Hobbyists and school clubs ask us for a small tracked robot with an arm. One person drives it over Wi-Fi, watching through its camera, and uses it to fetch light things.

1. Volume: 50 a year, built to order and supplied ready to run. It is a middle-priced product; cost matters, but not above everything else.
2. Pick up things of up to 100 g, at least 20 mm high and up to 40 mm across, from the floor at least 120 mm ahead of the vehicle. Set them down on a surface 250 mm high at either side. The load must stay level throughout.
3. Drive at 0.6 m/s on level floors and turn on the spot. Pass over cables 10 mm high and climb 10 degree ramps with the arm raised and turned any way.
4. Run 45 minutes on a charge at an average of 22 W. It must charge unopened from our 12.6 V, 1 A charger (5.5 x 2.1 mm plug) and survive a wrong or reversed one.
5. Parked, it fits a case 200 wide, 550 long and 350 mm high. At most 2.5 kg.
6. Our software needs a Raspberry Pi 3 B (85 x 56 mm), an Arduino Mega 2560 (101.6 x 53.3 mm), a C270 webcam, an HC-SR501 motion sensor and an 84 x 48 display. The Pi's network socket, one of its USB sockets and the Mega's USB socket must be reachable from outside.
7. A stop on the upper side cuts everything that moves but leaves the computer running. It is struck with up to 50 N.
8. The top bears a leaning hand, 100 N.
9. Dry rooms only. Battery and boards must be replaceable with hand tools.
10. We have a general small-batch workshop for metal, plastics and wood, and outside suppliers for castings, mouldings, sheet metal, finishing, circuit boards and hobby components.

## Design

## What the arm and tracks must carry

The working mass estimate is 1.8 kg, and a cautious tally of the pieces gives 2.1 kg. I size with the higher figure: with the payload, 2.2 kg or 21.6 N.

- **Arm stretched:** the grip lies 0.38 m from the turntable's axis. Link and gripper masses are estimates: (0.067 × 0.07 + 0.068 × 0.20 + 0.14 × 0.30 + 0.10 × 0.38) × 9.81 = 0.96 N m of tilt.
- **10 degree ramp:** 21.6 × sin 10° = 3.8 N.
- **Turning on the spot,** friction 0.6: 0.6 × 21.6 × 172 / (4 × 132) = 4.2 N per track.
- **Energy:** 22 W × 0.75 h = 16.5 Wh.

## Four choices that set the layout

| Question | Chosen | Rejected, and why |
|---|---|---|
| Where the arm's servos sit | Both at the shoulder; a crank and rod work the forearm | A servo in each joint: the shoulder alone would hold 0.96 N m, plus the weight of the outer servos |
| What bears the arm's tilt | A plain slewing ring | The servo's shaft: 0.96 N m over 4 mm of spline is a couple of 240 N in a nylon horn |
| What the box is made of | Laser-cut acrylic | Bent aluminium would screen the computer's Wi-Fi; moulds can't pay at 50 a year |
| How the track motors lie | One at the front, one at the rear | Face to face: each is 45.4 mm long with its tags, and the frame is 75.4 mm inside |

## An arm that keeps its load level

The upper arm is 135 mm long and the forearm 140. The right servo turns the upper arm. The left one turns a 45 mm crank, whose rod moves the forearm's tail, so the forearm keeps its angle when the shoulder moves. Two more rods and a triangle at the elbow form parallelograms that hold the gripper level without a motor.

| Axis | Needs, N m | Servo gives for good / at stall, N m |
|---|---|---|
| Shoulder | (0.308 + 0.034) × 9.81 × 0.135 = 0.45 | 0.53 / 1.76 |
| Elbow | (0.240 + 0.034) × 9.81 × 0.140 = 0.38 | 0.53 / 1.76 |
| Turntable | about 0.2 of friction, estimated | 0.27 / 0.98 |
| Gripper | 2 × 1 N × 0.032 = 0.06 | 0.27 / 0.98 |

A common 55 g servo bears only 0.27 N m for good. That suits turntable and gripper; shoulder and elbow get stronger digital servos in the same size of case.

At each pivot a screw and locknut clamp one or two flanged brass bushes to one link, and another link turns on each bush. The nut can be tight while the joint stays free.

The jaws hang on two meshing toothed links and four guide links, so they stay parallel and open to 50 mm.

## A turntable that spares its servo

An 85 mm acetal ring stands on four posts. The upper plate slides on it, and a retainer under the plate runs beneath the ring's inner land with 0.1 mm of play. The tilt becomes about 0.96 / 0.064 = 15 N at the lip. The horn floats on its spline, so the shaft turns and centres the plate but carries no weight.

## Tracks

Bought track of 8 mm pitch runs round a 21-tooth drive wheel and a plain idler. With 64 links the axles lie (64 − 21) × 8 / 2 = 172 mm apart. The idler's slot gives its 4 mm bolt 6 mm of travel; one link is worth 4 mm.

At 350 rpm the speed is 350 / 60 × 0.168 = 0.98 m/s unloaded at 12 V, or 0.91 at the pack's 11.1 V. The rated 0.1 N m gives 0.1 / 0.0267 = 3.7 N per track. That climbs the ramp, but a turn on the spot takes slightly more than rated torque for a moment. The tracks' middle lies 21 mm ahead of the box's, under the arm's weight.

## Fitting the box between boards and servo

The microcontroller lies at the height of the turntable's servo, so it must end behind it. Board, servo and display panel in a row give 205.5 mm of inside length. The computer stands on the floor, 20 mm in from the rear panel, which keeps the webcam's plug inside.

The 11.1 V, 2.2 Ah pack holds 24.4 Wh. A charge board beside the socket limits current, cuts off overvoltage and bears reversed plugs. The stop lies in series with motors, servos and the brake relay's coil only.

## Materials and processes at 50 a year

| Pieces | Material | Process, and what it asks |
|---|---|---|
| Box, arm plates, cheeks, jaws | Acrylic, 2, 3 and 5 mm | Laser; flat parts with tabs and trapped nuts |
| Frame | 5052 aluminium, 2 mm | Laser, two bends of 2 mm radius, anodised |
| Rods, toothed links, retainer | 5052 aluminium, 3 mm | Laser; retainer's rebate milled |
| Slewing ring | Acetal, 3 mm | Cut from sheet, rebate milled |
| Wheels, nut fixtures | ABS | Printed; wheels split so each half prints without supports |
| Hubs, posts, ties, sleeves | 6061 aluminium | Turned; the drive hubs' hexagon milled |
| Pivot bushes | Brass | Turned |
| Three circuit boards | FR4 | Board supplier |
| Servos, gearmotors, track, bearings, battery, switches | – | Bought |

## Leads across a turning joint

The three arm leads are tied to the upper plate's tail, hang in a slack loop for the 180 degree turn, and are tied again on the roof. The shoulder's and elbow's plugs lie beyond that tie and feel no pull. The gripper's lead follows the levelling rods, and its plug is tied to one of them. Motor leads rise through grommets in deck and floor.

## Building it and getting back in

Idlers, motors, wheels and tracks go on the frame first, then the floor. Right side, rear and name strip are cemented on, the charging socket's lead is plugged into the charge board and the computer goes in; the front then completes an open tub. Camera and shelf with its boards follow, and the leads of those boards are plugged in while the box is open. The roof goes on with the finished arm, then the sloping panel with display and switches. The battery slides in last, and the left side closes the box with five screws.

For service those five screws come out. The sloping panel and then the roof slide 3.5 mm to the left and lift off.

## Check against the brief

| Need | Verdict |
|---|---|
| 50 a year | Met: no moulds or dies |
| Middle price | Not costed; bought parts, outside work and our hours must be added up before release |
| 100 g, held level | Torque met by calculation; turntable friction to be tested |
| 20 mm high, 40 mm across | Met: pads 8 to 14 mm above the floor, 50 mm opening |
| 120 mm ahead | Met: at least 141 mm |
| Surface 250 mm high at the sides | Met: wrist rises to 337 mm |
| 0.6 m/s | Met: at rated torque, with stall taken as 0.48 N m, 0.98 × (11.1 / 12 − 0.1 / 0.48) = 0.70 m/s, and 0.63 at 10.2 V |
| Turning on the spot | To be tested on carpet |
| 10 mm cables | 13.75 mm free under the motors; crossing to be tested |
| 10 degree ramps | Drive force met; tipping estimated at 19 degrees sideways and 25 ahead, to be tested |
| 45 minutes | Met on capacity: 24.4 against 16.5 Wh |
| Charging, wrong charger | Socket fits; protection to be tested |
| Case | Met: 174 wide, about 480 long and 310 high |
| 2.5 kg | Met on the 2.1 kg tally; to be weighed |
| Boards and sockets | Met; the computer's sockets lie 18 mm behind the rear panel |
| Fetching by camera | Not met at the floor: the pads lie atan(95 / 170) = 29 degrees below the lens's level axis, and a C270 sees less than 20 below it. Its seat and opening must tilt it down, which isn't drawn yet |
| Stop | Power cut met in the circuit, and a relay brakes the tracks. Not met for a flat hand, which the panel stops after 1.4 of the rocker's 4.1 mm: it needs a cap that stands proud; creeping on a ramp and the 50 N blow to be tested |
| 100 N on top | Not met over a drive wheel, where the motor's shaft would bend; the rest to be tested |
| Dry rooms | Met |
| Battery and boards replaceable | Met: the leads from the charging socket have a plug too, or the charge board would have to be unsoldered |

Weak spots, of which the last needs a change:

- Nothing has a mechanical brake. When the stop is struck the arm sags, and on a ramp the rover would roll. So a relay on the driver board shorts both track motors as soon as the stop opens. Its coil lies ahead of a diode that feeds motors and servos, so that the motors' own voltage can't delay it; the rover can then only creep. How fast, and whether a stop at full speed tips it forward, is to be tested at 10 degrees. How fast the loaded arm comes down must be measured too; if it could hurt a hand, the shoulder needs a spring.
- The linkage can't use all combinations of angles. The firmware must keep the rod off the upper arm and the forearm off tracks and box.
- At the floor the gripper's lowest screw heads clear it by only 2 mm. The arm's sag and play must be measured and the firmware's lowest pose raised to suit; a 20 mm thing leaves 6 mm for that.
- The drive wheels overhang on the motors' 4 mm shafts. A centred hand gives (100 + 21.6) / 4 = 30 N per wheel, and 30 × 29 / 5.2 = 170 MPa at the shaft's flat. A hand right over one wheel gives (100 + 21.6 / 4) × 29 / 5.2 = 590 MPa, which bends ordinary carbon steel. Each drive hub must run in bearings of its own on the frame, for which room has to be found inside the track, and this belongs in the 100 N test. To be worked out are a housing that fits the 16 mm between frame and wheel and clears the motor's screws, and a coupling that spares the shaft when bearings and motor are out of line. The model below still lacks these bearings; they must be in it before it is released.

design.py (build123d, millimetres) builds the pieces and their assembly, and ends with product, the parts list, where each made piece names the folder of its shop programs. Its other words: bodies: what moves as one, the first standing still; joins: how the copies of a body hold; joints: a tree, each at 0 in the pose drawn; loops: pins that close a linkage; couples: gears, screws, belts and cables; rolls: how it runs on the floor; cables: drawn only; order: each copy with the way it comes from, and how far; show: about six seconds of the product at work; along: threaded on before the wire is fixed; yearly: how many are made in a year; spec: the ratings, loads, sizes and flows of such a product; drives: what moves each axis; tools: tool points with their payload. Part 1 of 4:

FILE: design.py
"""Tracked rover: a small tank chassis, a laser-cut box of electronics and a palletising arm on four hobby servos.

x to the right, y to the rear, z up. Left and right are as seen from the front.
"""

import math
from collections import namedtuple
from functools import cache

from build123d import *


# ---- Sheet and holes
LIGHT, THIN, THICK = 2, 3, 5  # acrylic sheet
FOAM = 3  # self-adhesive foam sheet
M2_HOLE, M25_HOLE, M3_HOLE, M4_HOLE = 2.2, 2.7, 3.2, 4.3
PIVOT_HOLE, BUSH_HOLE = 3.1, 4.5  # drilled for a pivot's screw; reamed in the link that turns on its bush
COUNTERSUNK = {3: (6.72, 1.86, 2), 4: (8.96, 2.48, 2.5)}  # ISO 10642: across, high, key
COUNTERSINK_D, M4_COUNTERSINK_D = 7, 9.4  # their seats
PUSH_PLAY, BED_CHAMFER = 0.2, 0.4  # of a printed piece that is pushed on; at the edges that lie on the printer's bed
SLOT_PLAY, THICK_SLOT_PLAY, RELIEF_D = 0.3, 0.4, 1  # of a tab in its slot; of a 5 mm tab; the relief in a loaded corner
INSERTS = {2.5: 3.5, 3: 4}  # the holes for brass heat-set inserts
GAP, PIVOT_PLAY = 0.45, 0.1  # between links; on each side of a link on its bush, for which its sheet is picked to within 0.1
BUSH_D, BUSH_FLANGE_D, BUSH_LEAD = BUSH_HOLE - 0.06, 7, 0.2
TAB_LEAD = 0.8  # the chamfer that leads a panel's tab into its slot
PAN_HEADS = {2: (4, 1.6), 2.5: (5, 2.1), 3: (5.6, 2.4)}  # ISO 7045: across, high
NUTS = {2: (4, 1.6), 3: (5.5, 2.4), 4: (7, 3.2)}  # ISO 4032: across flats, high
PITCHES = {2.5: 0.45, 3: 0.5, 4: 0.7}
NUT_SEAT, T_SLOT_DEPTH = 3, 9  # a trapped nut's distance from the plate's edge; depth of the screw's slot

# ---- Chassis
AXLE_Z, DECK_Z = 30, 52
FRAME_W, FRAME_T, FLANGE_H, FLANGE_CORNER = 79.4, 2, 37.5, 10
CHASSIS_Y = -16  # the tracks lie ahead of the box's middle, under the arm's weight
FRAME_BEND_R = 2  # the least that 5052 bears
TENSION_SLOT = 10
FRAME_WINDOWS, FRAME_WINDOW_PITCH, DECK_WINDOW, FLANGE_WINDOW = 3, 45, (38, 46), (38, 20)  # along, across
END_WINDOW, END_WINDOW_Y = (24, 46), 83  # in the deck, over each motor
SPACER_L, SPACER_AF, SPACER_STUD, SPACER_THREAD, SPACER_X = 17.5, 5, 6, 9, 29.5
SPACER_Y = 62
M3_CORE, M4_CORE = 2.5, 3.3
SPACERS = [(i * SPACER_X, j * SPACER_Y) for i in (-1, 1) for j in (-1, 1)]
GROMMET_HOLE, GROMMETS = 6, [(SPACER_X, -6), (SPACER_X, 6)]
MOTOR_D, MOTOR_L, GEARBOX_L, MOTOR_BOSS_D, MOTOR_BOSS_H = 32.5, 40.4, 16, 11.5, 3
MOTOR_TAG_Y, MOTOR_TAG_L = 9, 5
SHAFT_D, SHAFT_FLAT, SHAFT_L, MOTOR_SCREW_X = 4, 3.5, 14, 12

# ---- Tracks and wheels; sizes along the axles count from the wheels' middle
WHEEL_X = 71
PITCH, WHEEL_TEETH = 8, 21
TRACK_LINKS = 64
WHEELBASE = (TRACK_LINKS - WHEEL_TEETH) * PITCH / 2
FRAME_L = WHEELBASE + 36
PITCH_R = PITCH / 2 / math.sin(math.pi / WHEEL_TEETH)
TRACK_IN, TRACK_EDGE, TRACK_OUT = -28.3, -26.3, 16.2
KNUCKLE_R, ROLLER_R, TRACK_PIN_R, CLEAT_W = 1.9, 1.3, 0.6, 2.6
LEADING_KNUCKLES = [(-11.3, -7.3), (-2.6, 3.2), (8, 11.8)]
TRAILING_KNUCKLES = [(-16.9, -11.7), (-6.9, -3), (3.6, 7.6)]
CLEAT_NOTCHES, NOTCH_W = (-14.3, -5, 5.5), 3.2
TOOTH_ROW, TOOTH_WINDOW = 14.1, 2.8
GUIDE_W, GUIDE_H = 4, 3.5  # guide horn inside each link
WHEEL_WALL, BOSS_R = 2, 9
SPROCKET_TIP_R, SPROCKET_POCKET_R = 27.8, 1.6
SPROCKET_HALF_W = TOOTH_ROW + WHEEL_WALL / 2
SPROCKET_RIBS, SPROCKET_RIB_R, SPROCKET_WINDOW_D, SPROCKET_WINDOW_R = 6, 22, 12, 16.5
LUGS, LUG, SOCKET_DEPTH, HALF_FLOAT = 3, (2.2, 3, 2), 5, 0.2  # the lugs that keep both rows of teeth in step: radially, wide, high; the outer half's socket; the inner half's end play
HUB_D, HUB_X = 11.5, 41
HUB_AF, HUB_BORE_L, HUB_TAP, HUB_PILOT, SET_SCREW_AT = 10, 12, 12, 14.5, 5
HUB_L, HUB_HEX_L = WHEEL_X + SOCKET_DEPTH - HUB_X, SOCKET_DEPTH + SPROCKET_HALF_W + HALF_FLOAT
IDLER_R, IDLER_HALF_W = 24.6, 15.5
IDLER_GROOVE, SPOKES, SPOKE, NECK_BORE_R, SPIGOT_R, SPIGOT_H = 7, 6, 1.6, 4.8, 7, 2.5  # the track's guide horns run in the groove between the halves
SOCKET_H = SPIGOT_H + PUSH_PLAY
BEARING_D, BEARING_W, BEARING_RING, SEAT_L = 13, 5, 6.9, 3  # 624
BEARING_Z, SHOULDER_LEDGE = IDLER_GROOVE / 2 + WHEEL_WALL, 0.3  # a bearing stops on a ledge, behind which the bore narrows at 45 degrees
PRESS = 0.08  # interference of the bearings on their crush ribs
CRUSH_RIBS, CRUSH_RIB, BEARING_FLOAT = 6, (1, 0.3), 0.3  # wide, high; the room under the outer bearing, which stops on the sleeve
AXLE_BOLT_L, AXLE_WASHER_T, AXLE_HOLE, NOSE_D, NOSE_L = 50, 1, 4.2, 6.5, 1.5
SLEEVE_D, SLEEVE_NOSE, SLEEVE_MOUTH = 2 * NECK_BORE_R - 0.6, 0.8, 5.2  # the neck centres the sleeve, whose mouth catches the bolt
IDLER_POST_L = WHEEL_X - BEARING_Z - BEARING_W - FRAME_W / 2 - AXLE_WASHER_T

# ---- Servo of the standard size; z counts from the ears' seating face toward the horn
SERVO_L, SERVO_W, SERVO_NOSE = 40, 20, 11.2  # nose: from the shaft to the nearer end
SERVO_MID, SERVO_CORNER = SERVO_NOSE - SERVO_L / 2, 0.6
SERVO_BOTTOM, SERVO_TOP, SERVO_COVER, SERVO_COLLAR = -30.6, 6.4, 9, 11.4
EAR_L, EAR_W, EAR_T, EAR_HOLE = 54, 18, 2.8, 4.2
EAR_HOLES = [(SERVO_MID + i * 24.5, j * 5) for i in (-1, 1) for j in (-1, 1)]  # 49 x 10
SERVO_WINDOW = (41, 20.5)
SERVO_RIB_WAY, EAR_WASHER_T = (50, 2.4), 0.5  # clears the ribs that some makes have on their ears
SERVO_LEAD, SERVO_GROMMET = (SERVO_NOSE + 2, 0, -25), (7, 4)
SPLINE_D, SPLINE_TEETH, SPLINE_TOP = 5.9, 25, 15.2
HORN_FACE, HORN_T, HORN_R, HORN_HUB_D = 17.8, 2.5, 15.5, 8.8
SERVO_SPACER = 10  # under the gripper's servo
HORN_SEAT = SERVO_SPACER + 2 * THIN + GAP
HORN_SCREW_R, HORN_ACCESS = 11, 7
DISC_HORN_D, DISC_HORN_SCREW_R = 20, 7

# ---- Box; heights count from the underside of its floor
BOX_Z = DECK_Z + SPACER_L
BOX_W, BOX_H, SKIRT, SIDE_H = 125, 80, 2, 85  # inside width; to the top of the roof; sides below the floor; sides
WALL = BOX_W / 2
REAR, ROOF_FRONT, FRONT = 108, -51, -97.5  # inner faces of rear and front panel, edge of the roof
SIDE_LIP, SIDE_CORNER, TAB = 3, 10, 12
SLOPE, SLOPE_L, SLOPE_TOP, SLOPE_GAP = 18, 48.5, 79.5, 0.9
FRONT_LOW, FRONT_HIGH = 8.8, 64.5
STRIP_W = (FRONT_LOW - THIN) * math.sqrt(2)
STRIP_HOLES, STRIP_TAB = (12.6, 18.7, 50), 4
FLOOR_FRONT = FRONT + FRONT_LOW - THIN
SHELF_Z, CAMERA_BASE_Z = 41, 27.5
SHELF_FRONT, CAMERA_BASE = -31, (-78, -40)
# With the left side off, roof and shelf still lie on the corner post and on a ledge each, which ends just short of the driver board
CORNER_POST_X, CORNER_POST_TAB, CORNER_POST_STEP, REAR_LEDGE, REAR_LEDGE_X = -54, 5, 7, (60, 5), -24
FLOOR_TABS, ROOF_TABS, SHELF_TABS = (-70, -15, 35, 80), (-20, 30, 80), (-20, 30, 85)
REAR_TABS, FRONT_TABS, SLOPE_TABS, CAMERA_BASE_TABS = (22, 58), (21, 53), (11, 39), (-59,)
TAB_RELEASE = THIN + 0.5  # with the left side off, roof and sloping panel slide this far to the left and lift out
LEDGE, LEDGE_X, REST, REST_X = (28, 6), 43, (18, 7, 8), 33  # under the sloping panel's lower and upper edge; the rest's back, nose and depth
NOTCH_D, NOTCH_L, CORNER_NOTCH = LIGHT, 7.8, 6.5  # notches for the fixtures
FIXTURE_W, FIXTURE_BOLT, CORNER_BOLT = 14, 2.85, 7
FIXTURE_T, NUT_LIP = 6, 0.8  # behind its tab each fixture is a block with a lipped pocket for the nut, which the panel shuts
ROOF_FIXTURE_Y, SLOPE_FIXTURE_S = -38, 26.5
LENS_Z = 37
CAMERA_X, CAMERA_OVAL, CAMERA_OPENING = 16.6, (71, 31.5, 12), (77, 37, 15)  # wide, high, corner radius
WEBCAM_INSET = (5.5 - CAMERA_X, 34.4, 17)  # middle, wide, high
CAMERA_PROUD, CAMERA_DEPTH, CAMERA_FOOT = 3, 22, (24, 36, 6)
# The clamp is screwed down on two standoffs, which flank the webcam's foot; only its foam pad, squeezed by a third, presses on the foot
CLAMP_Y, CLAMP_W, CLAMP_SPAN = -62, 12, CAMERA_FOOT[0] + 7
CLAMP_SCREWS = [(CAMERA_X + i * CLAMP_SPAN / 2, 0) for i in (-1, 1)]
GUSSET, GUSSET_Y = (20, 17), -50
PIR_X, PIR_OPENING, PIR_DOME_D, PIR_SCREWS = -43, (25, 24), 23, [(0, -14.5), (0, 14.5)]
DISPLAY_S, DISPLAY_WINDOW, BEZEL = 25, (42, 34.6), (40, 34, 4)  # s runs down the slope
DISPLAY_SCREWS = [(i * 17.3, j * 20) for i in (-1, 1) for j in (-1, 1)]
SWITCH_S, SWITCH_OPENING_L = 26.5, 27
Switch = namedtuple("Switch", "x opening screws")
DRIVE_SWITCH = Switch(-42.7, 13.3, [(-10, 0), (11.5, -10.8), (11.5, 10.8)])
MAIN_SWITCH = Switch(42.8, 7.7, [(-8.8, 0), (8.6, -10.8), (8.6, 10.8)])
# Each switch sits on a carrier that hangs under the panel on the three screws beside its opening, and is worked through that opening
CARRIER_SPACER, CARRIER_EDGE, CARRIER_END = 3, 3, 2.5  # under the panel; round a screw; beyond the rocker's window
ROCKER_RIM, ROCKER_DEPTH, ROCKER_TILT = (30, 15.5, 2), 18, 10  # the stop, which snaps into its carrier
BLADE, BLADE_XS, RECEPTACLE = (0.8, 6.3, 9), (0, 10), (3.6, 9, 8)  # its 6.3 mm terminals and their flag receptacles
SLIDER_EARS, SLIDER_BODY, SLIDER_KNOB, SLIDER_TRAVEL = (25, 7, 0.5), (12.7, 7, 7), (4, 4, 8), 4  # the main switch, whose knob ends flush with the panel
SLIDER_SCREWS, SLIDER_TAG, SLIDER_TAG_XS = [(-10.5, 0), (10.5, 0)], (0.5, 2, 4), (-4, 0, 4)
LAMP_HOLE = (52.2, 8, 5)  # x, s, diameter
LAMP, LAMP_FLANGE, LAMP_LEADS = (5, 8.6), (5.8, 1), (0.5, 4)  # a 5 mm LED under that hole, on the main switch's carrier: across, high
LAMP_AT = (LAMP_HOLE[0] - MAIN_SWITCH.x, SWITCH_S - LAMP_HOLE[1])
REAR_OPENINGS = [(-44, 57.7, 14.5, 16), (-14, 57.7, 17, 16), (-34.7, 20, 35, 30.5), (29.3, 18.7, 56.5, 21)]  # power, USB, battery, computer
VENTS, VENT, VENT_PITCH, VENT_AT = 6, (45.5, 2.6), 5, (31.2, 58.6)
BATTERY, BATTERY_X, BATTERY_Y, STRAP_Y, STRAP_W = (34, 110, 24), -31, 26, 24, 20  # the strap closes on the flank that faces the left side
TRAY_WINDOWS = [(-32, 36), (31, 38)]  # middle, long; the rear one keeps a screw's head well below the battery
# A padded stop at each end of the battery stands in tray and floor; the rear one shields it from the charging socket
STOP_H, STOP_TAB, STOP_PAD, TRAY_END, TRAY_SLOT_PLAY = 16, 24, (32, 14), 4, 0.6
STOP_Y = BATTERY[1] / 2 + FOAM + THIN / 2
XT30, XT30_PITCH, XT30_AT = (22, 5.2, 10.2), 5, (-57, 49)  # the battery's plug lies just behind the left side
CHARGE_X, CHARGE_Z, CHARGE_PLATE, JACK_D, JACK_L = REAR_OPENINGS[2][0], 12, (40, 17), 8, 13  # the charging socket in the large rear opening
GUARD, GUARD_AT, GUARD_SPACER, GUARD_HOLES = (38, 14), (-7, 98.5), 3, [(-16, 0), (16, 0)]  # the charge board, on the floor beside the socket
GUARD_WIRE_X, GUARD_WIRE_PITCH = 11, 4.2
STANDOFF_H, BOARD_T = 8, 1.6
PLUG_BAY = 20  # between the computer and the rear panel, so that the webcam's plug and lead stay inside the box
COMPUTER = (85, 56)  # Raspberry Pi 3
COMPUTER_AT = (57.3, REAR - PLUG_BAY - COMPUTER[0])
FLOOR_VENTS, FLOOR_VENT, FLOOR_VENT_PITCH, FLOOR_VENT_AT = 4, (36, 6), 9, (31, 22)  # let air in under the computer
FLOOR_WINDOW = (0, -58, 44, 30)  # lets air in under the webcam
COMPUTER_HOLES = [(x, y) for x in (3.5, 61.5) for y in (3.5, 52.5)]
USB_X, USB_YS, USB_ZS, PORT_END = 70, (29, 47), (5.3, 13.8), 87
USB_PLUG, USB_BOOT, USB_LEAD_D = (14, 20, 8), (6, 6), 3.5  # the angled plug on the webcam's lead; its boot: across, long
USB_LEAD = (USB_PLUG[0] - USB_BOOT[0], USB_PLUG[1] - 8 + USB_BOOT[1])  # where the lead leaves it
CONTROLLER_AT, CONTROLLER = (-51.8, REAR - 0.5), (101.6, 53.3)  # Arduino Mega 2560
CONTROLLER_SCREWS, CONTROLLER_REST = [(14, 2.5), (66, 35.6), (96.5, 2.5)], (15.2, 50.8)  # beside its ten-way socket no screw's head has room, so there it only lies on the pillar
CONTROLLER_HOLES = [*CONTROLLER_SCREWS, CONTROLLER_REST]
CONTROLLER_STRIPS, CONTROLLER_SOCKET_H = [(32.77, 50.8), (54.61, 50.8), (77.47, 50.8), (36.83, 2.54), (59.69, 2.54)], 8.5  # Arduino's shield pattern, which fits one way only: AREF to D8, D7 to D0, D14 to D21, supply, A0 to A7
SHIELD_X, SHIELD_SOCKET = (21, 89), (29, 26)
DRIVER_AT, DRIVER, BOARD_CORNER = (33, 55), (52, 104), 2
DRIVER_HOLES = [(i * 22, j * 46) for i in (-1, 1) for j in (-1, 1)]
Series = namedtuple("Series", "name pitch rows ends wide high mated")  # JST's keyed connectors
XH, PH, PHD = Series("XH", 2.5, 1, 4.9, 5.75, 7, 9.8), Series("PH", 2, 1, 3.9, 4.5, 6, 8), Series("PHD", 2, 2, 3.9, 5, 6.5, 8.8)
SOCKET_WALL, SOCKET_FLOOR, SOCKET_KEY = 0.7, 1.5, 1.5
Socket = namedtuple("Socket", "series ways at angle")
LOOM_PLUG = (PHD, 9)
GUARD_INLET = Socket(XH, 2, (-10, 0), 90)  # on the charge board, for the charging socket's lead; the charge lead's series differs, so that the two can't be mixed up
BRAKE_RELAY, BRAKE_RELAY_AT = (12.7, 29, 15.7), (-14, -15.5)  # on the driver board; shorts the track motors when the stop opens
DRIVER_SOCKETS = {
    "main switch": Socket(PH, 3, (-12.5, -39.5), 180), "charger": Socket(PH, 2, (20.5, -38), 0), "computer": Socket(XH, 4, (21, -18.25), 90), "controller": Socket(*LOOM_PLUG, (0, 46), 0),
    "left track": Socket(XH, 2, (-6, 4.5), 90), "right track": Socket(XH, 2, (17, 4.5), 90),
    **{name: Socket(XH, 3, (19.7, y), 0) for name, y in (("shoulder", 38), ("turntable", 31), ("elbow crank", 20.5), ("gripper", 13.5))},
}
DRIVER_WIRES, WIRE_PITCH, WIRE_D, WIRE_HOLE = {"battery": ((-11, -47.5), 0), "drive switch": ((13, -33), 90)}, 6, 2.6, 2.15  # pairs of 1.5 mm2, soldered in
PIN_PITCH, PIN, PIN_L, HEADER_H, PLUG_H = 2.54, 0.64, 6, 2.5, 14
COMPUTER_HEADER, DISPLAY_HEADER, PIR_HEADER = (32.5, 52.5), (0, 20.5), (8.5, 0)  # with their plugs
COMPUTER_KEY, DISPLAY_KEY = (9, 1), (6, 0)  # column and row of an idle pin that is clipped off; its hole in the plug is blanked
SHELF_WAY, ROOF_WAY = (30, -14, 36, 22), (44, 62, 16)  # ways for the cables
SHELF_WINDOWS = [(-26, 72, 32, 44), (-34, 30, 24, 24), (-22, -10, 44, 24), (*DRIVER_AT, 34, 78)]  # let warm air up to the vents
LEAD_D, CORE_D, ZIP_TIE, ZIP_TIES_AT, TIE_HOLE = 2.6, 1.2, (2.5, 0.8), (52, 106), 3.5  # a servo's lead; the ties that hold it along the levelling rods
COUPLING, SERVO_PLUG, COUPLING_DEPTH = (18, 10.5, 4.2), (14, 7.9, 2.7), 8  # an extension lead's socket; a servo's own plug
ROD_COUPLING_AT, ROOF_TIE_AT, ROOF_TIE_W = 76, (26, 90), 2 * COUPLING[1] + LEAD_D
LEAD_TIE_AT, LEAD_TIE_W = (0, 74), 4 * LEAD_D  # grips the three servo leads ahead of their plugs, where the moving loop ends

# ---- Turntable
J1_Y = ROOF_FRONT + 41
ROOF_Z = BOX_Z + BOX_H
SPLINE_FLOAT = 0.4  # the horn is free to slide on its spline, which centres and turns the upper plate but bears neither weight nor tilt
PLATE_Z = ROOF_Z + HORN_FACE + SPLINE_FLOAT  # underside of the upper plate
RING_D, FIXED_PLATE = 85, (85, 80, 12)
POST_D, POST_R, POST_ANGLE, POST_BAND = 10, 33.2, 34, (1, 0.5, 0.3)  # the groove under its top: how far down, wide, deep
POST_H = PLATE_Z - ROOF_Z - 2 * THIN
# The ring stands on the posts. The upper plate slides on it, and the retainer's lip runs under its land and takes the arm's tilt
RING_BORE, RING_REBATE, RING_LAND, SLEW_PLAY = 50, 56, 1.5, 0.1
RETAINER_FLOAT = 1  # all round neck and lip, so that they run free wherever the servo sits in its window
RETAINER_NECK, RETAINER_LIP, RETAINER_BORE = RING_BORE - 2 * RETAINER_FLOAT, RING_REBATE - 2 * RETAINER_FLOAT, 2 * HORN_R + 2
RETAINER_SCREWS = [(i * 14, j * 14) for i in (-1, 1) for j in (-1, 1)]
UPPER_PLATE_X = (-39.5, 36.5)
UPPER_PLATE_Y, UPPER_PLATE_CORNER, PLATE_TAIL = (-38, 43), 5, (24, 58)  # its tail: wide, how far back
COUNTERBORE = (6, 2.6)  # across, deep: sinks the heads that lie over the ring and the retainer
PLATE_TIE_Y = 51  # grips the three servo leads where the moving loop begins
LEAD_TIE_HOLES = [(i * (LEAD_TIE_W + ZIP_TIE[1]) / 2, 0) for i in (-1, 1)]
PLATE_TIE_HOLES = [(x, PLATE_TIE_Y) for x, _ in LEAD_TIE_HOLES]

# ---- Arm; points are (y, z), angles run from rearward to upward
SHOULDER_H = 36  # above the upper plate; the shoulder stands over J1, so that the lowered forearm swings past the box's corners
UPPER_L, FORE_L, CRANK_L = 135, 140, 45
UPPER_RISE, FORE_FALL, SERVO_LEAN = 29.5, 38.2, 45
ANCHOR, LEVELLER = (14, 25.3), (-24, 18.7)  # the rods' pivots from shoulder and elbow; from elbow and wrist
HUB_R, LINK_R, BELLY_R, ROD_R, ROD_W, TRIANGLE_R, WRIST_R, UPRIGHT_R = 15, 7.5, 10, 6.5, 9, 6, 9, 12.5
# The upper arm's shank is set back from the line of its pivots by a double bend below the elbow; each bend is its distance from the shoulder and its radius
UPPER_BACK, BACK_ROOT, BACK_BEND = 9.5, (15, 8), (118, 40)
UPPER_BELLY, BELLY_ROOT, BELLY_BENDS = 4, (31, 20), ((105, 22), (128.5, 22))
HEAD_WELL = (6.5, THICK - THIN)  # across, deep: sinks the head of each elbow screw, so that the gap between the upper arms stays clear
ROD_SLOT, ROD_SOLID = 4, 15  # the slot that lightens a rod; what it leaves at each end
ROD_BLEND, ROD_NECK = 10, 13  # the radius from shank to eye, and where it begins
ROD_SET, ROD_KNEE = 11, 16  # the level rod is cranked, and clears the shoulder servo and its screws with the jaws at the floor
ROD_SET_ANGLE = math.degrees(math.asin(ROD_SET / UPPER_L))
LEVEL_RUN = UPPER_L * math.cos(math.radians(ROD_SET_ANGLE))
CHEEK_FOOT, CHEEK_TABS, CHEEK_SCREWS = (-22, 39), ((-15, 8), (14, 12)), (-3, 31)
UPRIGHT_FOOT, UPRIGHT_TABS, UPRIGHT_SCREW = 25, ((-5, 8), (18, 8)), 6.5
TIE_D, TIE_AT, TIE_PITCH, TIE_THREAD, CRANK_SPACER = 6, 21, 11, 9, 3  # two ties near the wrist make one frame of the forearms
UPPER_GAP = 10.2  # between the upper arms
X_UPRIGHT = -THICK / 2  # the left face of each plate
X_UPPER_L = X_UPRIGHT - GAP - THICK
X_FORE_L = X_UPPER_L - GAP - THICK
X_WRIST_L = X_FORE_L - GAP - THIN
X_CRANK = X_UPPER_L - CRANK_SPACER - THICK
X_CHEEK_L = X_CRANK - HORN_FACE
X_UPPER_R = X_UPPER_L + THICK + UPPER_GAP
X_CHEEK_R = X_UPPER_R + HORN_FACE
X_FORE_R = X_UPPER_R + THICK + GAP
X_TRIANGLE = X_FORE_R + THICK + GAP
X_ROD = X_TRIANGLE + THIN + GAP
TIE_L = X_FORE_R - X_FORE_L - THICK
ARM_MID = X_FORE_R - TIE_L / 2

# ---- Gripper; x runs to the left and y forward from the middle of the wrist axis
WRIST_HALF_W = X_TRIANGLE - ARM_MID
WRIST_REAR, WRIST_FRONT, WRIST_TABS, WRIST_TAB, WRIST_SCREW = 9, 32, (12.5, 26.5), 5, 19.5
STACK_ROOM = 0.3  # each slot in a wrist side reaches this much further outward, since the scatter of three sheets adds up there
STACK_SCREWS = [(0, 13.5), (0, 26.5)]
MODULE, GEAR_TEETH, BACKLASH, GEAR_HUB_R = 2, 16, 0.3, 11
GEAR_X, GUIDE_X = MODULE * GEAR_TEETH / 2, 5
GEAR_Y, GUIDE_Y = 44, 66
FINGER_LINK, FINGER_ANGLE, FINGER_SHUT, FINGER_OPEN = 32, 26, 2.6, 56  # angles outward from straight ahead
MESH_ANGLE = 90 + (FINGER_SHUT + FINGER_OPEN) / 2  # from a toothed link to the middle of its teeth
JAW_R, GUIDE_R, JAW_L, JAW_FACE = 5.3, 3.8, 54, 17.4  # face: from the toothed link's pin to the gripping edge
PAD, TOE_IN, JAW_TIP_R = (21, 2 * THIN, 1.5), 1, 2.5  # the rubber on each jaw; its tip leans in, so that it grips there too
WING, IDLE_WING, WING_W, NOSE_W = 54.3, 26, 20, 19


def toward(start, length, angle):
    """The point that lies length from start, at angle."""
    return start[0] + length * math.cos(math.radians(angle)), start[1] + length * math.sin(math.radians(angle))


def shifted(point, by):
    return point[0] + by[0], point[1] + by[1]


def beside(x, point=(0, 0), angle=0):
    """The place of a plate that stands fore and aft with its left face at x."""
    return Plane.YZ.offset(x).location * Pos(*point) * Rot(0, 0, angle)


def under(place, grip):
    """The place of the nut or plate that faces a screw's head across grip."""
    return place * Pos(0, 0, -grip) * Rot(180, 0, 0)


def on(place, points, z=0):
    return [place * Pos(x, y, z) for x, y in points]


def flat(place, points):
    """Points of a placed piece, seen from above."""
    return [(p.position.X, p.position.Y) for p in on(place, points)]


FLIP = Rot(180, 0, 0)
LOW, HIGH = (Align.CENTER, Align.CENTER, Align.MIN), (Align.CENTER, Align.CENTER, Align.MAX)

CHASSIS = Pos(0, CHASSIS_Y, 0)
SIDES = [CHASSIS, CHASSIS * Rot(0, 0, 180)]  # the right motor lies at the rear, the left one at the front
DRIVES = [side * beside(0, (WHEELBASE / 2, AXLE_Z)) for side in SIDES]
IDLERS = [side * beside(0, (-WHEELBASE / 2, AXLE_Z)) for side in SIDES]

BOX = Pos(0, 0, BOX_Z)
FRONT_AT = BOX * Pos(0, FRONT, 0) * Rot(90, 0, 0)  # its inner face
REAR_AT = BOX * Pos(0, REAR + THIN, 0) * Rot(90, 0, 0)
SLOPE_AT = BOX * Pos(0, ROOF_FRONT, SLOPE_TOP) * Rot(SLOPE, 0, 0) * Pos(0, 0, -LIGHT)  # its inner face
STRIP_AT = BOX * Pos(0, FRONT, FRONT_LOW) * Rot(-45, 0, 0) * Pos(0, STRIP_W / 2, 0)
COMPUTER_PLACE = BOX * Pos(*COMPUTER_AT, THIN + STANDOFF_H) * Rot(0, 0, 90)
CONTROLLER_PLACE = BOX * Pos(*CONTROLLER_AT, SHELF_Z + LIGHT + STANDOFF_H) * Rot(0, 0, -90)
DRIVER_PLACE = BOX * Pos(*DRIVER_AT, SHELF_Z + LIGHT + STANDOFF_H)
GUARD_PLACE = BOX * Pos(*GUARD_AT, THIN + GUARD_SPACER)
INLET_PLACE = GUARD_PLACE * Pos(*GUARD_INLET.at, BOARD_T) * Rot(0, 0, GUARD_INLET.angle)
CAMERA_PLACE = FRONT_AT * Pos(CAMERA_X, LENS_Z, THIN + CAMERA_PROUD)
PIR_PLACE = FRONT_AT * Pos(PIR_X, LENS_Z)
DISPLAY_PLACE = SLOPE_AT * Pos(0, -DISPLAY_S)
COMPUTER_PINS = Pos(*COMPUTER_HEADER, BOARD_T)  # the headers on their boards
DISPLAY_PINS = Pos(*DISPLAY_HEADER, -BOARD_T) * FLIP
PIR_PINS = Pos(*PIR_HEADER, -1.2) * FLIP * Rot(0, 0, 90)
DRIVE_CARRIER, MAIN_CARRIER = [SLOPE_AT * Pos(switch.x, -SWITCH_S, -CARRIER_SPACER - THIN) for switch in (DRIVE_SWITCH, MAIN_SWITCH)]
ROCKER_PLACE = DRIVE_CARRIER * Pos(0, 0, THIN) * Rot(0, 0, 90)
SLIDER_PLACE = MAIN_CARRIER * Rot(0, 0, 90)
LAMP_PLACE = MAIN_CARRIER * Pos(*LAMP_AT, -LAMP_FLANGE[1])
SHIELD_PLACE = CONTROLLER_PLACE * Pos(0, 0, BOARD_T + CONTROLLER_SOCKET_H + HEADER_H)

# Single fixtures: the origin lies on the panel's inner face and y points into the box. Double ones: the origin is the box's corner.
SINGLES = [
    (FRONT, BOX_Z + LENS_Z, -90),
    (*toward(toward((ROOF_FRONT, BOX_Z + SLOPE_TOP), SLOPE_FIXTURE_S, 180 + SLOPE), LIGHT, SLOPE - 90), 180 + SLOPE),
    (ROOF_FIXTURE_Y, ROOF_Z - THIN, 180),
]
SINGLE_PLACES = [beside(-WALL, (y, z), angle) for y, z, angle in SINGLES]
DOUBLE_PLACES = [beside(-WALL, (REAR + THIN, BOX_Z), 90), beside(-WALL, (REAR + THIN, ROOF_Z), 180)]
SIDE_BOLTS = [p * Pos(0, FIXTURE_BOLT) for p in SINGLE_PLACES] + [p * Pos(CORNER_BOLT, THIN + FIXTURE_BOLT) for p in DOUBLE_PLACES]

J1 = Pos(0, J1_Y, 0)
POSTS = [toward((0, 0), POST_R, POST_ANGLE + 90 * k) for k in range(4)]
SHOULDER = (J1_Y, PLATE_Z + THICK + SHOULDER_H)
UPPER_ANGLE, FORE_ANGLE = 180 - UPPER_RISE, 180 + FORE_FALL
ELBOW = toward(SHOULDER, UPPER_L, UPPER_ANGLE)
WRIST = toward(ELBOW, FORE_L, FORE_ANGLE)
CRANK_PIN, TAIL_PIN = toward(SHOULDER, CRANK_L, FORE_FALL), toward(ELBOW, CRANK_L, FORE_FALL)
TIES = [toward((FORE_L - TIE_AT, 0), i * TIE_PITCH / 2, -FORE_FALL) for i in (-1, 1)]  # on the forearm, one behind the other
TIE_POINTS = flat(Pos(*ELBOW) * Rot(0, 0, FORE_ANGLE), TIES)
FOOT_SCREWS = [(x + THICK / 2, y) for x in (X_CHEEK_L, X_CHEEK_R) for y in CHEEK_SCREWS] + [(0, UPRIGHT_SCREW)]
GRIPPER = Pos(ARM_MID, *WRIST) * Rot(0, 0, 180)
Z_BASE, Z_LOWER = -THIN / 2, -THIN * 3 / 2
Z_GEARS, Z_TOP_LINKS = Z_LOWER - GAP - THIN, THIN / 2 + GAP
HANDS = {"right": -1, "left": 1}
GEAR_PINS = {hand: (i * GEAR_X, GEAR_Y) for hand, i in HANDS.items()}
GUIDE_PINS = {hand: (i * GUIDE_X, GUIDE_Y) for hand, i in HANDS.items()}
FINGER_WAYS = {hand: 90 - i * FINGER_ANGLE for hand, i in HANDS.items()}
JAW_PINS = {hand: toward(GEAR_PINS[hand], FINGER_LINK, FINGER_WAYS[hand]) for hand in HANDS}
GRIPPER_EARS = [shifted(GEAR_PINS["right"], ear) for ear in EAR_HOLES]
JAW_GUIDES = {hand: toward(GUIDE_PINS[hand], FINGER_LINK, FINGER_WAYS[hand]) for hand in HANDS}

# Servos: turntable, shoulder, elbow, gripper
SERVOS = [
    J1 * Pos(0, 0, ROOF_Z) * Rot(0, 0, 90),
    beside(X_CHEEK_R + THICK, SHOULDER, 180 - SERVO_LEAN) * FLIP,
    beside(X_CHEEK_L, SHOULDER, 180 - SERVO_LEAN),
    GRIPPER * Pos(*GEAR_PINS["right"], THIN / 2 + SERVO_SPACER) * FLIP,
]
HORNS = [
    J1 * Pos(0, 0, ROOF_Z),
    beside(X_CHEEK_R + THICK, SHOULDER, UPPER_ANGLE) * FLIP,
    beside(X_CHEEK_L, SHOULDER, FORE_FALL + 60),
    SERVOS[3] * Rot(0, 0, -FINGER_WAYS["right"]),
]
STAR_HORNS = [HORNS[0] * Pos(0, 0, SPLINE_FLOAT), *HORNS[1:3]]
HORN_SCREWS = [toward((0, 0), HORN_SCREW_R, 120 * k) for k in range(3)]
GEAR_SCREWS = [(0, -DISC_HORN_SCREW_R), (0, DISC_HORN_SCREW_R)]
PAD_END = (PAD[2] - JAW_FACE, JAW_L - JAW_TIP_R)  # on the left jaw

# Pivots. Screw and locknut clamp a flanged bush tight to one link, and the other link turns on the bush
# body: what carries the screw; head: the face under its head; first, last: the link that turns under the head, and under the nut
Pivot = namedtuple("Pivot", "body head grip length first last", defaults=(None, None))
STACK = 3 * THIN + GAP
PIVOTS = {
    "shoulder": Pivot("turntable", beside(X_UPPER_L, SHOULDER) * FLIP, 2 * THICK + GAP, 16, "Support arm-1"),
    "crank": Pivot("crank", beside(X_UPPER_L + THIN, CRANK_PIN), THIN + CRANK_SPACER + THICK, 16, "Upper rod-1"),
    "tail": Pivot("forearm", beside(X_FORE_L, TAIL_PIN) * FLIP, THICK + GAP + THIN, 14, last="Upper rod-1"),
    "left elbow": Pivot("forearm", beside(X_UPPER_L + THIN, ELBOW), THIN + GAP + THICK, 14, "Support arm-1"),
    "right elbow": Pivot("forearm", beside(X_UPPER_R + HEAD_WELL[1], ELBOW) * FLIP, 2 * (THIN + GAP) + THICK, 18, "Upper arm-1", "Elbow triangle-1"),
    "anchor": Pivot("turntable", beside(X_ROD, shifted(SHOULDER, ANCHOR)) * FLIP, THIN + GAP + THICK, 14, "Level rod-1"),
    "triangle rear": Pivot("triangle", beside(X_ROD + THIN, shifted(ELBOW, ANCHOR)), 2 * THIN + GAP, 12, "Level rod-1"),
    "triangle front": Pivot("triangle", beside(X_ROD + THIN, shifted(ELBOW, LEVELLER)), 2 * THIN + GAP, 12, "Fore rod-1"),
    "wrist top": Pivot("wrist", beside(X_ROD + THIN, shifted(WRIST, LEVELLER)), 2 * THIN + GAP, 12, "Fore rod-1"),
    "wrist left": Pivot("forearm", beside(X_WRIST_L, WRIST) * FLIP, THIN + GAP + THICK, 14, "Wrist side-1"),
    "wrist right": Pivot("forearm", beside(X_TRIANGLE + THIN, WRIST), THIN + GAP + THICK, 14, "Wrist side-2"),
    "left gear": Pivot("wrist", GRIPPER * Pos(*GEAR_PINS["left"], Z_GEARS) * FLIP, STACK, 14, "Driven link-1"),
}
for k, (hand, gear) in enumerate(zip(HANDS, ("Driving link-1", "Driven link-1")), 1):
    guides = f"Guide link-{2 * k - 1}", f"Guide link-{2 * k}"
    PIVOTS[f"{hand} jaw"] = Pivot(f"{hand} jaw", GRIPPER * Pos(*JAW_PINS[hand], Z_GEARS) * FLIP, STACK, 14, gear)
    PIVOTS[f"{hand} guide"] = Pivot("wrist", GRIPPER * Pos(*GUIDE_PINS[hand], Z_GEARS) * FLIP, STACK + GAP + THIN, 18, *guides)
    PIVOTS[f"{hand} jaw guide"] = Pivot(f"{hand} jaw", GRIPPER * Pos(*JAW_GUIDES[hand], Z_GEARS) * FLIP, STACK + GAP + THIN, 18, *guides)

Bush = namedtuple("Bush", "body link place")
BUSH_SIZES = {"Pivot bush": (THIN, GAP), "Long pivot bush": (THICK, GAP), "Crank bush": (THIN, CRANK_SPACER)}  # the link's thickness, and its distance from the next
BUSHES = {kind: [] for kind in BUSH_SIZES}
for name, pivot in PIVOTS.items():
    kind = {"shoulder": "Long pivot bush", "crank": "Crank bush"}.get(name, "Pivot bush")
    depth = sum(BUSH_SIZES[kind])
    BUSHES[kind] += [Bush(pivot.body, link, place) for link, place in ((pivot.first, pivot.head * Pos(0, 0, -depth)), (pivot.last, under(pivot.head, pivot.grip - depth))) if link]


# ---- Sketch features


def around(*circles, mode=Mode.ADD):
    """An outline that runs anticlockwise round circles (x, y, r) on their tangents; r = 0 is a corner, r < 0 a hollow."""
    pairs = list(zip(circles, circles[1:] + circles[:1]))
    normals = [math.degrees(math.atan2(b[1] - a[1], b[0] - a[0]) - math.acos((a[2] - b[2]) / math.dist(a[:2], b[:2]))) for a, b in pairs]
    with BuildSketch(mode=Mode.PRIVATE) as shape:
        with BuildLine():
            for (a, b), before, after in zip(pairs, normals, normals[1:] + normals[:1]):
                Line(toward(a, a[2], before), toward(b, b[2], before))
                sweep = (after - before) % 360 if b[2] > 0 else -((before - after) % 360)
                if b[2]:
                    ThreePointArc(*[toward(b, b[2], before + k * sweep / 2) for k in range(3)])
        make_face()
    add(shape.sketch, mode=mode)


def oval(wide, high, corner, mode=Mode.ADD):
    """The webcam's outline: four flat arcs with round corners."""
    x, y = wide / 2 - 3.8, high / 2 - 2.8
    with BuildSketch(mode=Mode.PRIVATE) as shape:
        with BuildLine():
            for i in (-1, 1):
                ThreePointArc((-x, i * y), (0, i * high / 2), (x, i * y))
                ThreePointArc((i * x, -y), (i * wide / 2, 0), (i * x, y))
        make_face()
        fillet(shape.vertices(), corner)
    add(shape.sketch, mode=mode)


def holes(d, points):
    with Locations(*points):
        Circle(d / 2, mode=Mode.SUBTRACT)


def window(x, y, wide, high, angle=0, corner=0):
    with Locations(Location((x, y), angle)):
        RectangleRounded(wide, high, corner, mode=Mode.SUBTRACT) if corner else Rectangle(wide, high, mode=Mode.SUBTRACT)


def panel(start, end, tabs, tab=TAB):
    """A panel between the box's sides, with tabs through both."""
    with Locations((0, (start + end) / 2)):
        Rectangle(BOX_W, end - start)
    with BuildSketch(mode=Mode.PRIVATE) as bar:
        Rectangle(BOX_W + 2 * THIN, tab)
        chamfer(bar.vertices(), TAB_LEAD)
    with Locations(*[(0, y) for y in tabs]):
        add(bar.sketch)


def notch(side, y, length=NOTCH_L):
    """A notch for a fixture in a panel's left (-1) or right (1) edge."""
    window(side * WALL, y, 2 * NOTCH_D, length)


def t_slot(x, y, angle):
    """A screw's slot with a pocket for its M3 nut, running in from the edge at (x, y)."""
    window(*toward((x, y), T_SLOT_DEPTH / 2, angle), T_SLOT_DEPTH, M3_HOLE, angle)
    window(*toward((x, y), NUT_SEAT + (NUTS[3][1] + SLOT_PLAY) / 2, angle), NUTS[3][1] + SLOT_PLAY, NUTS[3][0] + SLOT_PLAY, angle)
    holes(RELIEF_D, [toward(toward((x, y), NUT_SEAT + 0.2, angle), (NUTS[3][0] + SLOT_PLAY) / 2, angle + turn) for turn in (-90, 90)])


def servo_seat(angle):
    """Window and ear holes for a standard servo whose shaft is the origin."""
    for size in SERVO_WINDOW, SERVO_RIB_WAY:
        window(*toward((0, 0), SERVO_MID, angle), *size, angle)
    holes(M3_HOLE, flat(Rot(0, 0, angle), EAR_HOLES))


def horn_seat(angle):
    holes(HORN_ACCESS, [(0, 0)])
    holes(M2_HOLE, flat(Rot(0, 0, angle), HORN_SCREWS))


def upper_link():
    """Either upper arm: a hub at the shoulder, an eye at the elbow, and between them the shank, whose back lies toward -y."""
    (hollow, hollow_r), (swell, swell_r) = BELLY_BENDS
    around((0, 0, HUB_R), (BACK_ROOT[0], -UPPER_BACK - BACK_ROOT[1], -BACK_ROOT[1]), (BACK_BEND[0], BACK_BEND[1] - UPPER_BACK, BACK_BEND[1]), (UPPER_L, 0, LINK_R),
           (swell, LINK_R - swell_r, swell_r), (hollow, UPPER_BELLY + hollow_r, -hollow_r), (BELLY_ROOT[0], UPPER_BELLY + BELLY_ROOT[1], -BELLY_ROOT[1]))
    holes(BUSH_HOLE, [(UPPER_L, 0)])


def blocks(*boxes, mode=Mode.ADD):
    """Boxes, each as (x0, x1, y0, y1, z0, z1)."""
    for x0, x1, y0, y1, z0, z1 in boxes:
        with Locations(((x0 + x1) / 2, (y0 + y1) / 2, (z0 + z1) / 2)):
            Box(x1 - x0, y1 - y0, z1 - z0, mode=mode)


def turned(*profile, mode=Mode.ADD):
    """A profile of (radius, z) revolved about z; a third number rounds that corner."""
    with BuildSketch(Plane.XZ, mode=Mode.PRIVATE) as section:
        Polygon(*[corner[:2] for corner in profile], align=None)
        for r, z, rounding in [corner for corner in profile if len(corner) == 3]:
            fillet(section.vertices().sort_by_distance((r, z, 0))[0], rounding)
    revolve(section.sketch, Axis.Z, mode=mode)


# ---- Chassis


def deck_holes():
    holes(M3_HOLE, SPACERS)
    holes(GROMMET_HOLE, GROMMETS)
    with GridLocations(0, FRAME_WINDOW_PITCH, 1, FRAME_WINDOWS):
        RectangleRounded(*DECK_WINDOW[::-1], 6, mode=Mode.SUBTRACT)
    for i in (-1, 1):
        window(0, i * END_WINDOW_Y, *END_WINDOW[::-1], corner=6)


def flange_outline():
    """A flange seen from outside, hanging from the deck's top: the motor's seat at +x, the idler's slot at -x."""
    x, y, z = FRAME_L / 2, FLANGE_CORNER - FLANGE_H, AXLE_Z - DECK_Z
    around((-x, 0, 0), (FLANGE_CORNER - x, y, FLANGE_CORNER), (x - FLANGE_CORNER, y, FLANGE_CORNER), (x, 0, 0))
    holes(MOTOR_BOSS_D + 0.3, [(WHEELBASE / 2, z)])
    holes(3.4, [(WHEELBASE / 2 + i * MOTOR_SCREW_X, z) for i in (-1, 1)])
    with Locations((-WHEELBASE / 2, z)):
        SlotOverall(TENSION_SLOT, M4_HOLE, mode=Mode.SUBTRACT)
    with Locations((0, z)):
        with GridLocations(FRAME_WINDOW_PITCH, 0, FRAME_WINDOWS, 1):
            RectangleRounded(*FLANGE_WINDOW, 6, mode=Mode.SUBTRACT)


def make_chassis_frame():
    with BuildPart() as frame:
        with BuildSketch(Plane.XZ):
            with Locations((0, -FLANGE_H)):
                RectangleRounded(FRAME_W, 2 * FLANGE_H, FRAME_BEND_R + FRAME_T)
                RectangleRounded(FRAME_W - 2 * FRAME_T, 2 * (FLANGE_H - FRAME_T), FRAME_BEND_R, mode=Mode.SUBTRACT)
        extrude(amount=FRAME_L / 2, both=True)
        with BuildSketch(Plane.YZ, mode=Mode.PRIVATE) as flange:
            flange_outline()
        half = extrude(flange.sketch, amount=FRAME_W / 2, dir=(1, 0, 0), mode=Mode.PRIVATE)
        add(half.fuse(half.rotate(Axis.Z, 180)), mode=Mode.INTERSECT)
        with BuildSketch():
            Rectangle(FRAME_W + 2, FRAME_L + 2)
            deck_holes()
        extrude(amount=-FLANGE_H, mode=Mode.INTERSECT)
    return frame.part


def make_gearmotor():
    r = MOTOR_D / 2
    with BuildPart() as motor:
        turned((0, 0), (r, 0), (r, -GEARBOX_L), (r - 0.4, -GEARBOX_L), (r - 0.4, -GEARBOX_L - 1.4), (r, -GEARBOX_L - 1.4), (r, -MOTOR_L), (4, -MOTOR_L), (4, -MOTOR_L - 3.3), (0, -MOTOR_L - 3.3))
        Cylinder(MOTOR_BOSS_D / 2, MOTOR_BOSS_H, align=LOW)
        Cylinder(SHAFT_D / 2 + 0.02, 8, mode=Mode.SUBTRACT)
        with GridLocations(2 * MOTOR_SCREW_X, 0, 2, 1):
            Cylinder(1.5, 5, align=HIGH, mode=Mode.SUBTRACT)  # M3
        for i in (-1, 1):
            blocks((-0.3, 0.3, i * MOTOR_TAG_Y - 1.3, i * MOTOR_TAG_Y + 1.3, -MOTOR_L - MOTOR_TAG_L, -MOTOR_L))  # solder tag
            blocks((i * r - 0.5, i * r + 0.5, -1.6, 1.6, -MOTOR_L, 4 - MOTOR_L), mode=Mode.SUBTRACT)  # crimp of the end cap
    return motor.part


def make_gearmotor_shaft():
    with BuildPart() as shaft:
        turned((0, -4), (SHAFT_D / 2 - 0.01, -4), (SHAFT_D / 2 - 0.01, SHAFT_L - 0.4), (SHAFT_D / 2 - 0.4, SHAFT_L), (0, SHAFT_L))
        blocks((-2, 2, SHAFT_FLAT - SHAFT_D / 2, 3, MOTOR_BOSS_H + 1, SHAFT_L), mode=Mode.SUBTRACT)
    return shaft.part

def make_drive_hub():
    r, bore, core = HUB_D / 2, SHAFT_D / 2, M4_CORE / 2
    with BuildPart() as hub:
        turned((0, 0), (r - 0.4, 0), (r, 0.4), (r, HUB_L - 1), (r - 1, HUB_L), (0, HUB_L))
        turned((0, 0), (bore + 0.3, 0), (bore, 0.3), (bore, HUB_BORE_L), (bore - 0.05, HUB_BORE_L + 0.6), (0, HUB_BORE_L + 1.8), mode=Mode.SUBTRACT)  # 4 H7
        turned((0, HUB_L), (2, HUB_L), (2, HUB_L - HUB_TAP), (core, HUB_L - HUB_TAP), (core, HUB_L - HUB_PILOT), (0, HUB_L - HUB_PILOT - 1), mode=Mode.SUBTRACT)  # M4
        with BuildSketch(Plane.XY.offset(HUB_L)):
            Circle(HUB_D)
            RegularPolygon(HUB_AF / 2, 6, major_radius=False, mode=Mode.SUBTRACT)
        extrude(amount=-HUB_HEX_L, mode=Mode.SUBTRACT)
        with Locations(Pos(0, 0, SET_SCREW_AT) * Rot(-90, 0, 0)):
            Cylinder(1.5, HUB_D, align=LOW, mode=Mode.SUBTRACT)  # M3 set screw
    return hub.part


def ribs(count, thick, *profile):
    """Radial walls with a profile of (radius, z)."""
    with BuildPart(mode=Mode.PRIVATE) as rib:
        with BuildSketch(Plane.XZ):
            Polygon(*profile, align=None)
        extrude(amount=thick / 2, both=True)
    with PolarLocations(0, count):
        add(rib.part)


def sprocket_outline():
    Circle(SPROCKET_TIP_R)
    with PolarLocations(PITCH_R - ROLLER_R + SPROCKET_POCKET_R, WHEEL_TEETH):
        around((0, 0, SPROCKET_POCKET_R), (3, -4.2, 0), (3, 4.2, 0), mode=Mode.SUBTRACT)


def sprocket_half(socket):
    """One row of teeth on a ribbed boss, with a hexagon socket that deep. The halves meet at z = 0, and each is printed on its outer face."""
    disc = SPROCKET_HALF_W - WHEEL_WALL
    with BuildSketch(Plane.XY.offset(disc), mode=Mode.PRIVATE) as row:
        sprocket_outline()
        with PolarLocations(SPROCKET_WINDOW_R, SPROCKET_RIBS, 180 / SPROCKET_RIBS):
            Circle(SPROCKET_WINDOW_D / 2, mode=Mode.SUBTRACT)
    extrude(row.sketch, amount=WHEEL_WALL)
    Cylinder(BOSS_R, disc, align=LOW)
    ribs(SPROCKET_RIBS, SPOKE, (BOSS_R - 1, disc), (BOSS_R - 1, WHEEL_WALL), (BOSS_R, WHEEL_WALL), (SPROCKET_RIB_R, disc))
    hex_socket(HUB_AF + PUSH_PLAY, socket, socket)
    with BuildSketch(mode=Mode.PRIVATE) as mouth:
        RegularPolygon((HUB_AF + PUSH_PLAY) / 2 + BED_CHAMFER, 6, major_radius=False)
    extrude(mouth.sketch, amount=BED_CHAMFER, taper=45, mode=Mode.SUBTRACT)


def make_drive_wheel_inner():
    """It slides right onto the hub's hexagon, and lies between the hub's shoulder and the outer half."""
    radial, wide, high = LUG
    with BuildPart() as wheel:
        sprocket_half(SPROCKET_HALF_W)
        with PolarLocations(BOSS_R, LUGS, 90):
            Box(2 * (radial + PUSH_PLAY), wide + PUSH_PLAY, high + PUSH_PLAY, align=LOW, mode=Mode.SUBTRACT)
    return wheel.part


def make_drive_wheel_outer():
    """The wheel's screw draws the floor of its socket onto the hub's end."""
    with BuildPart() as wheel:
        sprocket_half(SOCKET_DEPTH)
        with BuildSketch():
            with PolarLocations(BOSS_R, LUGS, -90):
                Rectangle(2 * LUG[0], LUG[1])
            Circle(BOSS_R, mode=Mode.INTERSECT)
        extrude(amount=-LUG[2])
        with Locations((0, 0, SPROCKET_HALF_W)):
            CounterSinkHole(M4_HOLE / 2, M4_COUNTERSINK_D / 2, counter_sink_angle=90)
    return wheel.part


def idler_half(shoulder, *neck):
    """A spoked wheel with a seat for a 624 bearing, printed on its outer face; neck is the profile of the end that meets the other half."""
    seat, low, high, rim = (BEARING_D - PRESS) / 2, IDLER_GROOVE / 2, IDLER_HALF_W, IDLER_R - WHEEL_WALL
    mouth, ledge = seat + CRUSH_RIB[1], BEARING_D / 2 - SHOULDER_LEDGE
    turned(*neck, (BOSS_R, 0), (BOSS_R, high), (mouth + BED_CHAMFER, high), (mouth, high - BED_CHAMFER), (mouth, BEARING_Z + BEARING_W), (seat, BEARING_Z + SEAT_L),
           (seat, shoulder), (ledge, shoulder), (NECK_BORE_R, shoulder - ledge + NECK_BORE_R))
    with BuildSketch(Plane.XY.offset(shoulder), mode=Mode.PRIVATE) as relief:  # leaves the crush ribs
        Circle(mouth)
        with PolarLocations(seat, CRUSH_RIBS):
            Rectangle(1, CRUSH_RIB[0], mode=Mode.SUBTRACT)
    extrude(relief.sketch, amount=BEARING_Z + BEARING_W - shoulder, mode=Mode.SUBTRACT)
    ribs(SPOKES, SPOKE, (BOSS_R - 1, low), (rim + 1, low), (rim + 1, high), (BOSS_R - 1, high))
    turned((rim, low), (IDLER_R, low), (IDLER_R, high - BED_CHAMFER), (IDLER_R - BED_CHAMFER, high), (rim, high))


def make_idler_inner():
    r = SPIGOT_R - PUSH_PLAY / 2
    with BuildPart() as wheel:
        idler_half(BEARING_Z, (NECK_BORE_R, -SPIGOT_H), (r - 0.5, -SPIGOT_H), (r, 0.5 - SPIGOT_H), (r, 0))
    return wheel.part


def make_idler_outer():
    with BuildPart() as wheel:
        idler_half(BEARING_Z - BEARING_FLOAT, (NECK_BORE_R, SOCKET_H), (SPIGOT_R, SOCKET_H), (SPIGOT_R, 0))
    return wheel.part


def make_idler_post():
    r, shoulder = HUB_D / 2, IDLER_POST_L - NOSE_L
    with BuildPart() as post:
        turned((AXLE_HOLE / 2, 0), (r - 0.4, 0), (r, 0.4), (r, shoulder - 0.4), (r - 0.4, shoulder), (NOSE_D / 2, shoulder), (NOSE_D / 2, IDLER_POST_L), (AXLE_HOLE / 2, IDLER_POST_L))
    return post.part


def make_bearing_sleeve():
    bore, mouth, nose, r = AXLE_HOLE / 2, SLEEVE_MOUTH / 2, NOSE_D / 2, SLEEVE_D / 2
    half = [(bore, mouth - bore), (mouth, 0), (nose, 0), (nose, SLEEVE_NOSE), (r, SLEEVE_NOSE + r - nose)]
    with BuildPart() as sleeve:
        turned(*half, *[(radius, 2 * BEARING_Z - z) for radius, z in reversed(half)])
    return sleeve.part


def track_link():
    """One link with its pin: x runs from this pin to the next, y outward, z along the axles."""
    root, tip, mid = KNUCKLE_R + 0.4, KNUCKLE_R + 0.1, PITCH / 2
    leading = [(root, TRACK_EDGE), (root, -24.3), (-tip, -20.6), (-tip, -18.6), (root, -17.3)]
    for a, b in LEADING_KNUCKLES:
        leading += [(root, a), (-tip, a + 0.5), (-tip, b - 0.5), (root, b)]
    trailing = [(PITCH - root, TRACK_EDGE), (PITCH - root, TRACK_IN), (PITCH + tip, TRACK_IN), (PITCH + tip, -24.8), (PITCH - root, -21.2)]
    for a, b in TRAILING_KNUCKLES:
        trailing += [(PITCH - root, a), (PITCH + tip, a + 0.2), (PITCH + tip, b - 0.2), (PITCH - root, b)]
    trailing += [(PITCH - root, 12.1), (PITCH + tip, 12.1), (PITCH + tip, TRACK_OUT)]
    cleat = AXLE_Z - PITCH_R
    with BuildPart() as link:
        with BuildSketch(Plane.XZ):
            Polygon(*trailing, (root, TRACK_OUT), *leading[::-1], align=None)
        extrude(amount=cleat, both=True)
        with BuildSketch():
            SlotCenterPoint((mid, 0), (0, 0), 2 * KNUCKLE_R)
        extrude(amount=-TRACK_IN, both=True, mode=Mode.INTERSECT)
        with BuildSketch(Plane.YZ.offset(mid)):
            Polygon((1, TRACK_EDGE), (KNUCKLE_R, TRACK_EDGE), (cleat, TRACK_EDGE + 3.3), (cleat, TRACK_OUT - 3.3), (KNUCKLE_R, TRACK_OUT), (1, TRACK_OUT), align=None)
            with Locations(*[(cleat, z) for z in CLEAT_NOTCHES]):
                Rectangle(1.8, NOTCH_W, mode=Mode.SUBTRACT)
            Polygon((-1, -GUIDE_W / 2), (-1, GUIDE_W / 2), (-KNUCKLE_R - GUIDE_H, 1), (-KNUCKLE_R - GUIDE_H, -1), align=None)
        extrude(amount=CLEAT_W / 2, both=True)
        for z in (-TOOTH_ROW, TOOTH_ROW):  # windows for the teeth, bridged by the cleat
            with BuildSketch(Plane.XY.offset(z)):
                with Locations((PITCH, 0)):
                    Rectangle(2 * PITCH, 2 * KNUCKLE_R + 0.4)
                    Circle(ROLLER_R, mode=Mode.SUBTRACT)
                with Locations((mid, 2.5)):
                    Rectangle(CLEAT_W, 2, mode=Mode.SUBTRACT)
            extrude(amount=TOOTH_WINDOW / 2, both=True, mode=Mode.SUBTRACT)
        with Locations((0, 0, TRACK_IN + 0.5)):
            Cylinder(TRACK_PIN_R, TRACK_OUT - TRACK_IN - 0.7, align=LOW)
    return link.part


def track_pin(count):
    """Where the pin lies that is count pitches round the loop from the drive wheel's far side."""
    count = (count + WHEEL_TEETH / 4) % TRACK_LINKS
    way, count = (1, count) if count < TRACK_LINKS / 2 else (-1, count - TRACK_LINKS / 2)
    wrapped = min(count, WHEEL_TEETH / 2)
    x, y = toward((WHEELBASE / 2 - (count - wrapped) * PITCH, 0), PITCH_R, wrapped * 360 / WHEEL_TEETH - 90)
    return way * x, way * y


def make_track():
    link, pins = track_link(), [track_pin(-k) for k in range(TRACK_LINKS + 1)]
    with BuildPart() as track:
        with Locations(*[Location(a, math.degrees(math.atan2(b[1] - a[1], b[0] - a[0]))) for a, b in zip(pins, pins[1:])]):
            add(link)
    return track.part


# ---- Box


def side_outline():
    """A side panel as (y, height), with a slot for every tab."""
    front, rear, top = FRONT - THIN - SIDE_LIP, REAR + THIN + SIDE_LIP, SIDE_H - SKIRT
    brow = top - (ROOF_FRONT - front - 4) * math.tan(math.radians(SLOPE))
    around((front + 4, FRONT_LOW, 4), (FLOOR_FRONT - 2, 4 - SKIRT, 4), (rear - SIDE_CORNER, SIDE_CORNER - SKIRT, SIDE_CORNER), (rear - SIDE_CORNER, top - SIDE_CORNER, SIDE_CORNER),
           (ROOF_FRONT + 2, top - SIDE_CORNER, SIDE_CORNER), (front + 4, brow - 4, 4))
    long, thin, light = TAB + SLOT_PLAY, THIN + SLOT_PLAY, LIGHT + SLOT_PLAY
    for tabs, z, t in (FLOOR_TABS, THIN / 2, thin), (ROOF_TABS, BOX_H - THIN / 2, thin), (SHELF_TABS, SHELF_Z + LIGHT / 2, light), (CAMERA_BASE_TABS, CAMERA_BASE_Z + LIGHT / 2, light):
        for y in tabs:
            window(y, z, long, t)
    for tabs, y in (REAR_TABS, REAR + THIN / 2), (FRONT_TABS, FRONT - THIN / 2):
        for z in tabs:
            window(y, z, thin, long)
    for tab in on(SLOPE_AT, [(0, -s) for s in SLOPE_TABS], LIGHT / 2):
        window(tab.position.Y, tab.position.Z - BOX_Z, long, light, SLOPE)
    tab = STRIP_AT * Pos(0, 0, THIN / 2)
    window(tab.position.Y, tab.position.Z - BOX_Z, STRIP_TAB + SLOT_PLAY, thin, -45)


def make_right_side():
    with BuildPart() as side:
        with BuildSketch():
            side_outline()
        extrude(amount=THIN)
    return side.part


def make_left_side():
    with BuildPart() as side:
        with BuildSketch():
            side_outline()
            holes(M3_HOLE, [(p.position.Y, p.position.Z - BOX_Z) for p in SIDE_BOLTS])
        extrude(amount=THIN)
    return side.part


def stop_slots(x, y, play=SLOT_PLAY):
    """For the tabs of the stops of a battery whose middle is (x, y); play beyond the usual lies toward the battery."""
    for i in (-1, 1):
        window(x, y + i * (STOP_Y - (play - SLOT_PLAY) / 2), STOP_TAB + SLOT_PLAY, THIN + play)
